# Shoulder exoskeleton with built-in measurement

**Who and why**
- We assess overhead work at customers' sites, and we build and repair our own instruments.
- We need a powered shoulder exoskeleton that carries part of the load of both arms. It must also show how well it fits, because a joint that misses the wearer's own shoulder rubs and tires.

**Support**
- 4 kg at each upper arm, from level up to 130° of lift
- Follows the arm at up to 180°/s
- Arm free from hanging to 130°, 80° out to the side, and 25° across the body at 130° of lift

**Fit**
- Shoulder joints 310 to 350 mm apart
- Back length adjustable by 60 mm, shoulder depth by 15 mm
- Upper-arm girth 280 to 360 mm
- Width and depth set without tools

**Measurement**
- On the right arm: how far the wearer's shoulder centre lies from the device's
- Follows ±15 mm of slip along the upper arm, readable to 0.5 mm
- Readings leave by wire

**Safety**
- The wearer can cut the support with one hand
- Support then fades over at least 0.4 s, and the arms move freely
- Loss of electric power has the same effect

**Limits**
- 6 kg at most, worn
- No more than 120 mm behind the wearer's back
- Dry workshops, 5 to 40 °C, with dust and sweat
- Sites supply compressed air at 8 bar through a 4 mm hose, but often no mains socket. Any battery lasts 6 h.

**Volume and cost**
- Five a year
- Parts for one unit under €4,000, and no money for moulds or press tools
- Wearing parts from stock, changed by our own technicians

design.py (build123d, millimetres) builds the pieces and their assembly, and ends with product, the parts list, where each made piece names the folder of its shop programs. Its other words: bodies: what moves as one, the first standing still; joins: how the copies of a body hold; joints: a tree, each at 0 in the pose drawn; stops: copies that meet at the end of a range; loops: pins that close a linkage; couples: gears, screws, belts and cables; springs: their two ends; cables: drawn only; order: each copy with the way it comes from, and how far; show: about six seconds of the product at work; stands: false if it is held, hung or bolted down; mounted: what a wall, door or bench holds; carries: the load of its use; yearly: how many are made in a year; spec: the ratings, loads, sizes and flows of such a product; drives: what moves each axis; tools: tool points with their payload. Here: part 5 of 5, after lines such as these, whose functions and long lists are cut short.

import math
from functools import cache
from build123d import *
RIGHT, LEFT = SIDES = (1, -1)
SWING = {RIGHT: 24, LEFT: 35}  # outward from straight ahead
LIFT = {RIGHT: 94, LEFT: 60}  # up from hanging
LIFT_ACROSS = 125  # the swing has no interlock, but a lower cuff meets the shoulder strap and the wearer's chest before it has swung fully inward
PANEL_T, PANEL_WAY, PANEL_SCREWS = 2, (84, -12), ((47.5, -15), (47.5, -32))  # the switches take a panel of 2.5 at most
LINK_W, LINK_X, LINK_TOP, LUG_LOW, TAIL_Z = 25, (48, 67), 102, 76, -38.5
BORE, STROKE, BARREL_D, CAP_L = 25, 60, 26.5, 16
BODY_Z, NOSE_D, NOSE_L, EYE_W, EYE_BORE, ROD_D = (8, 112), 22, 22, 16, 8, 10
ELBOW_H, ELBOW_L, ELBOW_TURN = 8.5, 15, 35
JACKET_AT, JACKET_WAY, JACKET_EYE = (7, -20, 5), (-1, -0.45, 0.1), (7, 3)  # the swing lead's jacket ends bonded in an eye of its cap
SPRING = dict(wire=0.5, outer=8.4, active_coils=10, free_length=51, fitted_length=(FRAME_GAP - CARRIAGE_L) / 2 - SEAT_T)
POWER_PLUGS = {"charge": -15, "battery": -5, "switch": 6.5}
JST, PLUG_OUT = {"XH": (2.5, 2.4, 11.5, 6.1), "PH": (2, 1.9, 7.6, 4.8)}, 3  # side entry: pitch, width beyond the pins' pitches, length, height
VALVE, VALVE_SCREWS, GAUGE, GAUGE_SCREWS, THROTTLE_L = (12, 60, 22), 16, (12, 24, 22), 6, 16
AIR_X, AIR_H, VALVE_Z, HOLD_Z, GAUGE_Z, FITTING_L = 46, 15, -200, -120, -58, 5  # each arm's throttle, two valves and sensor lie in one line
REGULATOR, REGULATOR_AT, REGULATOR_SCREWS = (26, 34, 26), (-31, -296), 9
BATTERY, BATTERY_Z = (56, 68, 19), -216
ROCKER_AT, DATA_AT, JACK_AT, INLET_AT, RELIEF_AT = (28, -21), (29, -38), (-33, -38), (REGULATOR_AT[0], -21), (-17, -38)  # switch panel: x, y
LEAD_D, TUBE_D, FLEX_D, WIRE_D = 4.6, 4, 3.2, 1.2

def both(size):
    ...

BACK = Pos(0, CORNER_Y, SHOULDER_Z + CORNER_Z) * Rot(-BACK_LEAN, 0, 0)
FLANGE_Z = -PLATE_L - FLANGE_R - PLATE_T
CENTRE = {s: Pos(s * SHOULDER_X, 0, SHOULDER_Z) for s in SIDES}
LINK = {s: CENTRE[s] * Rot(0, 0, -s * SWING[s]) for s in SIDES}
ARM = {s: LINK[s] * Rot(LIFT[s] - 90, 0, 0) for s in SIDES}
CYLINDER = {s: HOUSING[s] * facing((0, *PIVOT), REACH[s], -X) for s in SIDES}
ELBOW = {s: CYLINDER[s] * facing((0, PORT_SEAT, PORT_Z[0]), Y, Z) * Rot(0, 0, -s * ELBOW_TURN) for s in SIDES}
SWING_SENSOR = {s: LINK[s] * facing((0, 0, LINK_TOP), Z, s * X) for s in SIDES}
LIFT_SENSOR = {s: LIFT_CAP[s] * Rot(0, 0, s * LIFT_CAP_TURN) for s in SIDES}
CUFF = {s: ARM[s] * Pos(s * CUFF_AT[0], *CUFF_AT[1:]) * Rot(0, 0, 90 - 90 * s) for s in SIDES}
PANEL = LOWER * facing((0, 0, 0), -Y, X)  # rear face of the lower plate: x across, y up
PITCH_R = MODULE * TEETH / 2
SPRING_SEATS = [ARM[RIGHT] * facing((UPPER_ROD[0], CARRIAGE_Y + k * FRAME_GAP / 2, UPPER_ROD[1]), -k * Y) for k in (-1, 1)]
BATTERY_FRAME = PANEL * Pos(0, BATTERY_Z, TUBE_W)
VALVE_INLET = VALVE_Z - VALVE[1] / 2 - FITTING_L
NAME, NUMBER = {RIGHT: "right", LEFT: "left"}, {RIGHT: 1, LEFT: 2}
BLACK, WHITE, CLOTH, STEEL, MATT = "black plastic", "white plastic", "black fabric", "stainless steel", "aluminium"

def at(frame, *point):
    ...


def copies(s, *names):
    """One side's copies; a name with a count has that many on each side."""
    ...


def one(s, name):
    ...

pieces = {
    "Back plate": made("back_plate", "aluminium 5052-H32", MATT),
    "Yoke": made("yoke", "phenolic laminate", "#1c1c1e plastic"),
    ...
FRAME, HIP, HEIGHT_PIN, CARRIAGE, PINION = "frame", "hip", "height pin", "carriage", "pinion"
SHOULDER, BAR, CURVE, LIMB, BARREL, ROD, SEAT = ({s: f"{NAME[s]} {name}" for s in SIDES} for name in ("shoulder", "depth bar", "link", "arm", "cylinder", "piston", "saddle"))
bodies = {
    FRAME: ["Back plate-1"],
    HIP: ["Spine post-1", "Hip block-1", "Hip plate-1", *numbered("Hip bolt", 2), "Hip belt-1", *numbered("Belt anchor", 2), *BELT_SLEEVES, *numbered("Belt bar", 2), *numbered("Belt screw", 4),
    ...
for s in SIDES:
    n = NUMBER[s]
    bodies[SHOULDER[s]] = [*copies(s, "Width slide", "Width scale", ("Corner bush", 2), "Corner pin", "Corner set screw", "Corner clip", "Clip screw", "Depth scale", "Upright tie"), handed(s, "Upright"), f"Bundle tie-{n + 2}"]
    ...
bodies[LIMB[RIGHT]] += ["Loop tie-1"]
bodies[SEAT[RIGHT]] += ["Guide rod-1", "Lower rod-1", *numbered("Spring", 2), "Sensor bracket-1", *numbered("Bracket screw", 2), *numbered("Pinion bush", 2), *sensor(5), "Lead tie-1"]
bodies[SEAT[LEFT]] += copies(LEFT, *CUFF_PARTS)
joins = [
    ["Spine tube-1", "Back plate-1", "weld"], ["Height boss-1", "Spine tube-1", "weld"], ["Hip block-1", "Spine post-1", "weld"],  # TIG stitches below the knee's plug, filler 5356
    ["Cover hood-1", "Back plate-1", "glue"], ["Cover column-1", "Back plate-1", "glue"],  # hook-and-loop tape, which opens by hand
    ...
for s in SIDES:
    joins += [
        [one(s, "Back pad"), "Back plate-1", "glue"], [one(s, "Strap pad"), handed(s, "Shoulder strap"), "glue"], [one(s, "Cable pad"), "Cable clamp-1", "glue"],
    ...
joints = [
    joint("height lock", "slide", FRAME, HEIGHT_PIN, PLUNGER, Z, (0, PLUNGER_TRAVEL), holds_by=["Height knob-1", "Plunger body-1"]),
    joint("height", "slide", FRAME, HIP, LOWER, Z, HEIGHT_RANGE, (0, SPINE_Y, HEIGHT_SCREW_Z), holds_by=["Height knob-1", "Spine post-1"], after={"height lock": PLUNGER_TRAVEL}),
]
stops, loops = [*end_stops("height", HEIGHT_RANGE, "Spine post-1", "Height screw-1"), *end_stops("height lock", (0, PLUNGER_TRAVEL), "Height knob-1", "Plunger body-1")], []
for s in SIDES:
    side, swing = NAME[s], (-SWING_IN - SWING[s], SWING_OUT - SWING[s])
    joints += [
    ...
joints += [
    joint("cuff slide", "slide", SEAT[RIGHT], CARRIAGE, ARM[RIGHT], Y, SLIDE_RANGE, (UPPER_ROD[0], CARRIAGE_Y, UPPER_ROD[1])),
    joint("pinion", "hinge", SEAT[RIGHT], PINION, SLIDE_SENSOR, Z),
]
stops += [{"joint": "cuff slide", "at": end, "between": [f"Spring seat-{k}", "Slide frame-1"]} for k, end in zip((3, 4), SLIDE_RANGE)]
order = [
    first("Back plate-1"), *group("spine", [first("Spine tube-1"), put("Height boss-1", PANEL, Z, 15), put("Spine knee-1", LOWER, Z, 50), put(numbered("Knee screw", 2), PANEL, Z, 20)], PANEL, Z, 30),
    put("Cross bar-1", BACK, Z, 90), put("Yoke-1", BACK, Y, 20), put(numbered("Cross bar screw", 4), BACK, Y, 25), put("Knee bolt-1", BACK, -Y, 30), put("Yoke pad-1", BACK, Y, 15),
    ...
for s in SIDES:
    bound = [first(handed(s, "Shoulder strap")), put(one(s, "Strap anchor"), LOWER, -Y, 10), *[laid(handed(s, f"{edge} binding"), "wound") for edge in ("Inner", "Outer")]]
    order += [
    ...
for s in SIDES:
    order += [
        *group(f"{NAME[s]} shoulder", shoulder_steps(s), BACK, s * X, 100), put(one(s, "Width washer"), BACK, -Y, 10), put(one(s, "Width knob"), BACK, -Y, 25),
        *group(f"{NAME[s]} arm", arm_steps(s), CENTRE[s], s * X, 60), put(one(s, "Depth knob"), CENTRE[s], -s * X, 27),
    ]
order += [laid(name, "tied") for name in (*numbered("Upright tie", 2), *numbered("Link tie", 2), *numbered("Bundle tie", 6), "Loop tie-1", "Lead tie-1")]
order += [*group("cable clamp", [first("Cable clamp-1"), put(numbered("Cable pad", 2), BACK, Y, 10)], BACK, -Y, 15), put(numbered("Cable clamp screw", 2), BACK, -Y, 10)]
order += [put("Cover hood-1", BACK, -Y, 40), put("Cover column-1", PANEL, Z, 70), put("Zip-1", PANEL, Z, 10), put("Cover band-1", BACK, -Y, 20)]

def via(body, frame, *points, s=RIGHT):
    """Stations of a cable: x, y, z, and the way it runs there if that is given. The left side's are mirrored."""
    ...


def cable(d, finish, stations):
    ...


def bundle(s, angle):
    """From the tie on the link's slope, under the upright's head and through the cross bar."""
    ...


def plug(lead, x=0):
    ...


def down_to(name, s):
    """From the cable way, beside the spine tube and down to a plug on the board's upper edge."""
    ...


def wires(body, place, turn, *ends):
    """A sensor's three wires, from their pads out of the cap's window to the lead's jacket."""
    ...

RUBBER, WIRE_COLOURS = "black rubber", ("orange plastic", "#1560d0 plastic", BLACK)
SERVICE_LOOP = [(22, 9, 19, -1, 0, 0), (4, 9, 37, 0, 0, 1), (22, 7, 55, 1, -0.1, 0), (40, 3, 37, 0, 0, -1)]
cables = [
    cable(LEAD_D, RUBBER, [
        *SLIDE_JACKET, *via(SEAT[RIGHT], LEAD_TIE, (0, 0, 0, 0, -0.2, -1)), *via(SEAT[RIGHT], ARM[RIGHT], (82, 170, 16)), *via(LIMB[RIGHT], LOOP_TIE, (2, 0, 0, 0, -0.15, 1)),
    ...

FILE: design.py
for s in SIDES:
    side = NAME[s]
    swing_jacket, lift_jacket = via(CURVE[s], LINK[s] * Pos(0, 0, LINK_TOP), (*JACKET_AT, *JACKET_WAY), s=s), via(LIMB[s], ARM[s], (85.5, -1, 4, 0, 0.6, -0.8), s=s)
    lift_loop = [*via(LIMB[s], ARM[s], (85.5, 15, -5), s=s), *via(CURVE[s], LINK[s], (85, 30, 6), (79, 19, 29), (69.5, 4.6, 47, -0.1, 0, 1), s=s)]  # slack for the whole lift
    ports = [(AIR_X, z + k * size[1] / 2, AIR_H, 0, 1, 0) for z, size in ((VALVE_Z, VALVE), (HOLD_Z, VALVE), (GAUGE_Z, GAUGE)) for k in (-1, 1)]
    flank, valves, pair_x = AIR_X - VALVE[0] / 2, f"{side} valve", s * JST["XH"][0]  # each valve has its own pair of pins
    cables += [
        cable(LEAD_D, RUBBER, [*swing_jacket, *via(SHOULDER[s], CENTRE[s], (-37, -23, 110), (-57, -19, 102), (-66, -18, 85), s=s), *bundle(s, 45)[-7:-3],
                               *via(FRAME, BACK, *SERVICE_LOOP, s=s), *bundle(s, 45)[-2:], *down_to(f"{side} swing", s)]),
        *wires(CURVE[s], SWING_SENSOR[s], 12, *via(CURVE[s], LINK[s], (21, -7, 105), (17, -15.5, 106), s=s), *swing_jacket),
        cable(LEAD_D, RUBBER, [*lift_jacket, *lift_loop, *bundle(s, -45), *down_to(f"{side} lift", s)]),
        *wires(LIMB[s], LIFT_SENSOR[s], 12, *via(LIMB[s], ARM[s], (81, -4.8, 17.5), (85.5, -4.5, 12), s=s), *lift_jacket),
        cable(TUBE_D, BLACK, [
            *via(BARREL[s], ELBOW[s], (ELBOW_L - 8, 0, ELBOW_H, 1, 0, 0), (ELBOW_L + 2, 0, ELBOW_H, 1, 0, 0)), *via(LIMB[s], ARM[s], (74.6, 113, -24, 0, -1, 0), (109, 26, 23, -0.2, -1, -0.4), s=s),
            *via(CURVE[s], LINK[s], (86, -2, 20, -1, 0, 0.3), (69.3, 0, 47, -0.1, 0, 1), s=s), *bundle(s, 135),  # its bow beside the cap is slack for the hanging arm
            *via(FRAME, PANEL, (AIR_X, ports[5][1] + FITTING_L + 1, AIR_H, 0, -1, 0), (*ports[5][:3], 0, -1, 0), s=s)]),
        *[cable(TUBE_D, BLACK, via(FRAME, PANEL, *ports[k:k + 2], s=s)) for k in (1, 3)],
        cable(FLEX_D, RUBBER, [*via(FRAME, PANEL, (flank, VALVE_Z + 5, 11, -1, 0, 0), (29, -181, 14), s=s), *plug(valves, -pair_x)]),
        cable(FLEX_D, RUBBER, [*via(FRAME, PANEL, (flank, HOLD_Z - 18, 8, -1, 0, 0), (27, -151, 9, 0, -1, 0), (27, -163, 22, 0, 0, 1), s=s), *plug(valves, pair_x)]),
        cable(FLEX_D, RUBBER, [*via(FRAME, PANEL, (flank, GAUGE_Z, 11, -1, 0, 0), (24, -75, 11, 0, -1, 0), (24, -120, 13, 0, -1, 0), (31, -152, 13), (36, -162, 24, 0.3, 0, 1), s=s), *plug(f"{side} pressure")]),
    ]
PORT_UP, PORT_DOWN, THROTTLE_LOW, PANEL_Z = REGULATOR_AT[1] + REGULATOR[1] / 2, REGULATOR_AT[1] - REGULATOR[1] / 2, VALVE_INLET - THROTTLE_L, FLANGE_Z - PANEL_T
OUTLETS = {s: via(FRAME, PANEL, *[(REGULATOR_AT[0] + 6 * s, PORT_UP + z, AIR_H, 0, 1, 0) for z in (0, FITTING_L)]) for s in SIDES}
THROTTLES = {s: via(FRAME, PANEL, *[(AIR_X, THROTTLE_LOW + z, AIR_H, 0, 1, 0) for z in (0, 10)], s=s) for s in SIDES}
cables += [
    cable(TUBE_D, BLACK, via(FRAME, PANEL, (INLET_AT[0], PANEL_Z + 12, -INLET_AT[1], 0, 1, 0), (REGULATOR_AT[0], PORT_DOWN, -INLET_AT[1], 0, 1, 0))),
    cable(TUBE_D, BLACK, [*OUTLETS[LEFT], *THROTTLES[LEFT]]),
    cable(TUBE_D, BLACK, [*OUTLETS[RIGHT], *via(FRAME, PANEL, (-16, -259, 27), (2, -262, 31), (20, -276, 28), (38, -276, 19)), *THROTTLES[RIGHT]]),
    *[cable(2, colour, [*via(FRAME, BATTERY_FRAME, (POWER_PLUGS["battery"] + x, BATTERY[1] / 2, BATTERY[2] / 2, 0, 1, 0)), *plug("battery", -x)]) for x, colour in zip(both(2.5), ("red rubber", RUBBER))],
    cable(FLEX_D, "red rubber", [*via(FRAME, PANEL, (ROCKER_AT[0], PANEL_Z + 17.1, -ROCKER_AT[1], 0, 1, 0), (19, -280, 17), (17, -188, 20, 0, 1, 0), (14, -164, 29.5)), *plug("switch")]),
    cable(FLEX_D, RUBBER, [*via(FRAME, PANEL, (JACK_AT[0], PANEL_Z + 13, -JACK_AT[1], 0, 1, 0), (-18, -302, 34), (-15.3, -270, 13), (-17, -188, 16, 0, 1, 0)), *plug("charge")]),
    cable(FLEX_D, "grey rubber", [*via(FRAME, PANEL, (DATA_AT[0], FLANGE_Z + 10, -DATA_AT[1], 0, 1, 0), (26, -285, 13), (21.5, -188, 17, 0, 1, 0)), *plug("data")]),
]

LIFT_TORQUE, LIFT_SPEED, PAYLOAD = (9.5, 10.9), 180, 4  # N m at 7 and 8 bar, less a tenth for the seals; degrees a second; kg at a cuff


def pose(right, left, slide=0):
    return {**{f"{NAME[s]} {name}": value - drawn[s] for s, values in zip(SIDES, (right, left)) for name, value, drawn in zip(("swing", "lift"), values, (SWING, LIFT))}, "cuff slide": slide}


product = {
    "name": "Shoulder exoskeleton with measuring cuff",
    "yearly": 5,
    "pieces": pieces,
    "bodies": bodies,
    "joins": joins,
    "joints": joints,
    "stops": stops,
    "loops": loops,
    "couples": [{"follows": "pinion", "drive": "cuff slide", "ratio": -round(1 / math.radians(PITCH_R), 4), "between": ["Pinion-1", "Carriage-1"]}],
    "springs": [{"copy": f"Spring-{k + 1}", "from": [SEAT[RIGHT], at(seat, 0, 0, 0)], "to": [CARRIAGE, at(seat, 0, 0, SPRING["fitted_length"])]} for k, seat in enumerate(SPRING_SEATS)],
    # A cylinder works on a crank: these torques hold near 85 degrees of lift, and fall to 51 % at 146, where the load has fallen to 56 %.
    # The payload takes 5.8 bar with the arm level and 6.3 at full lift, or 7 with the length setting fully out.
    "drives": [{"joint": f"{NAME[s]} lift", "by": copies(s, "Cylinder", "Piston rod"), "rated": LIFT_TORQUE[0], "peak": LIFT_TORQUE[1], "speed": LIFT_SPEED, "brake": False} for s in SIDES],
    "tools": [{"on": one(s, "Cuff shell"), "at": at(CUFF[s], 0, 0, 0), "payload_kg": PAYLOAD} for s in SIDES],
    "cables": cables,
    "order": order,
    "show": [
        {"move": pose((60, 25), (60, 25), -8), "seconds": 1.2},
        {"move": pose((15, 140), (15, 140), 16), "seconds": 1.6},
        {"move": pose((80, 95), (80, 95), -16), "seconds": 1.2},
        {"move": pose((-10, LIFT_ACROSS), (25, 85), 10), "seconds": 1.2},
        {"move": pose(*[(SWING[s], LIFT[s]) for s in SIDES]), "seconds": 0.8},
    ],
    "carries": [{"on": [one(s, "Cuff shell")], "newtons": round(PAYLOAD * 9.81)} for s in SIDES],
    "stands": False,
    "mounted": ["Back plate-1"],  # it is worn, and rests on the hip belt and the straps
    "spec": {
        "grams": 5000,  # an estimate
        "volts": 11.1, "watts": 5, "run_hours": 6,
        "flows": [{"of": "air", "bar": 8, "in": at(ELBOW[s], ELBOW_L - 3, 0, ELBOW_H), "out": at(CYLINDER[s], 0, 0, BODY_Z[0] + CAP_L + 2), "bore": 2} for s in SIDES],
    },
}
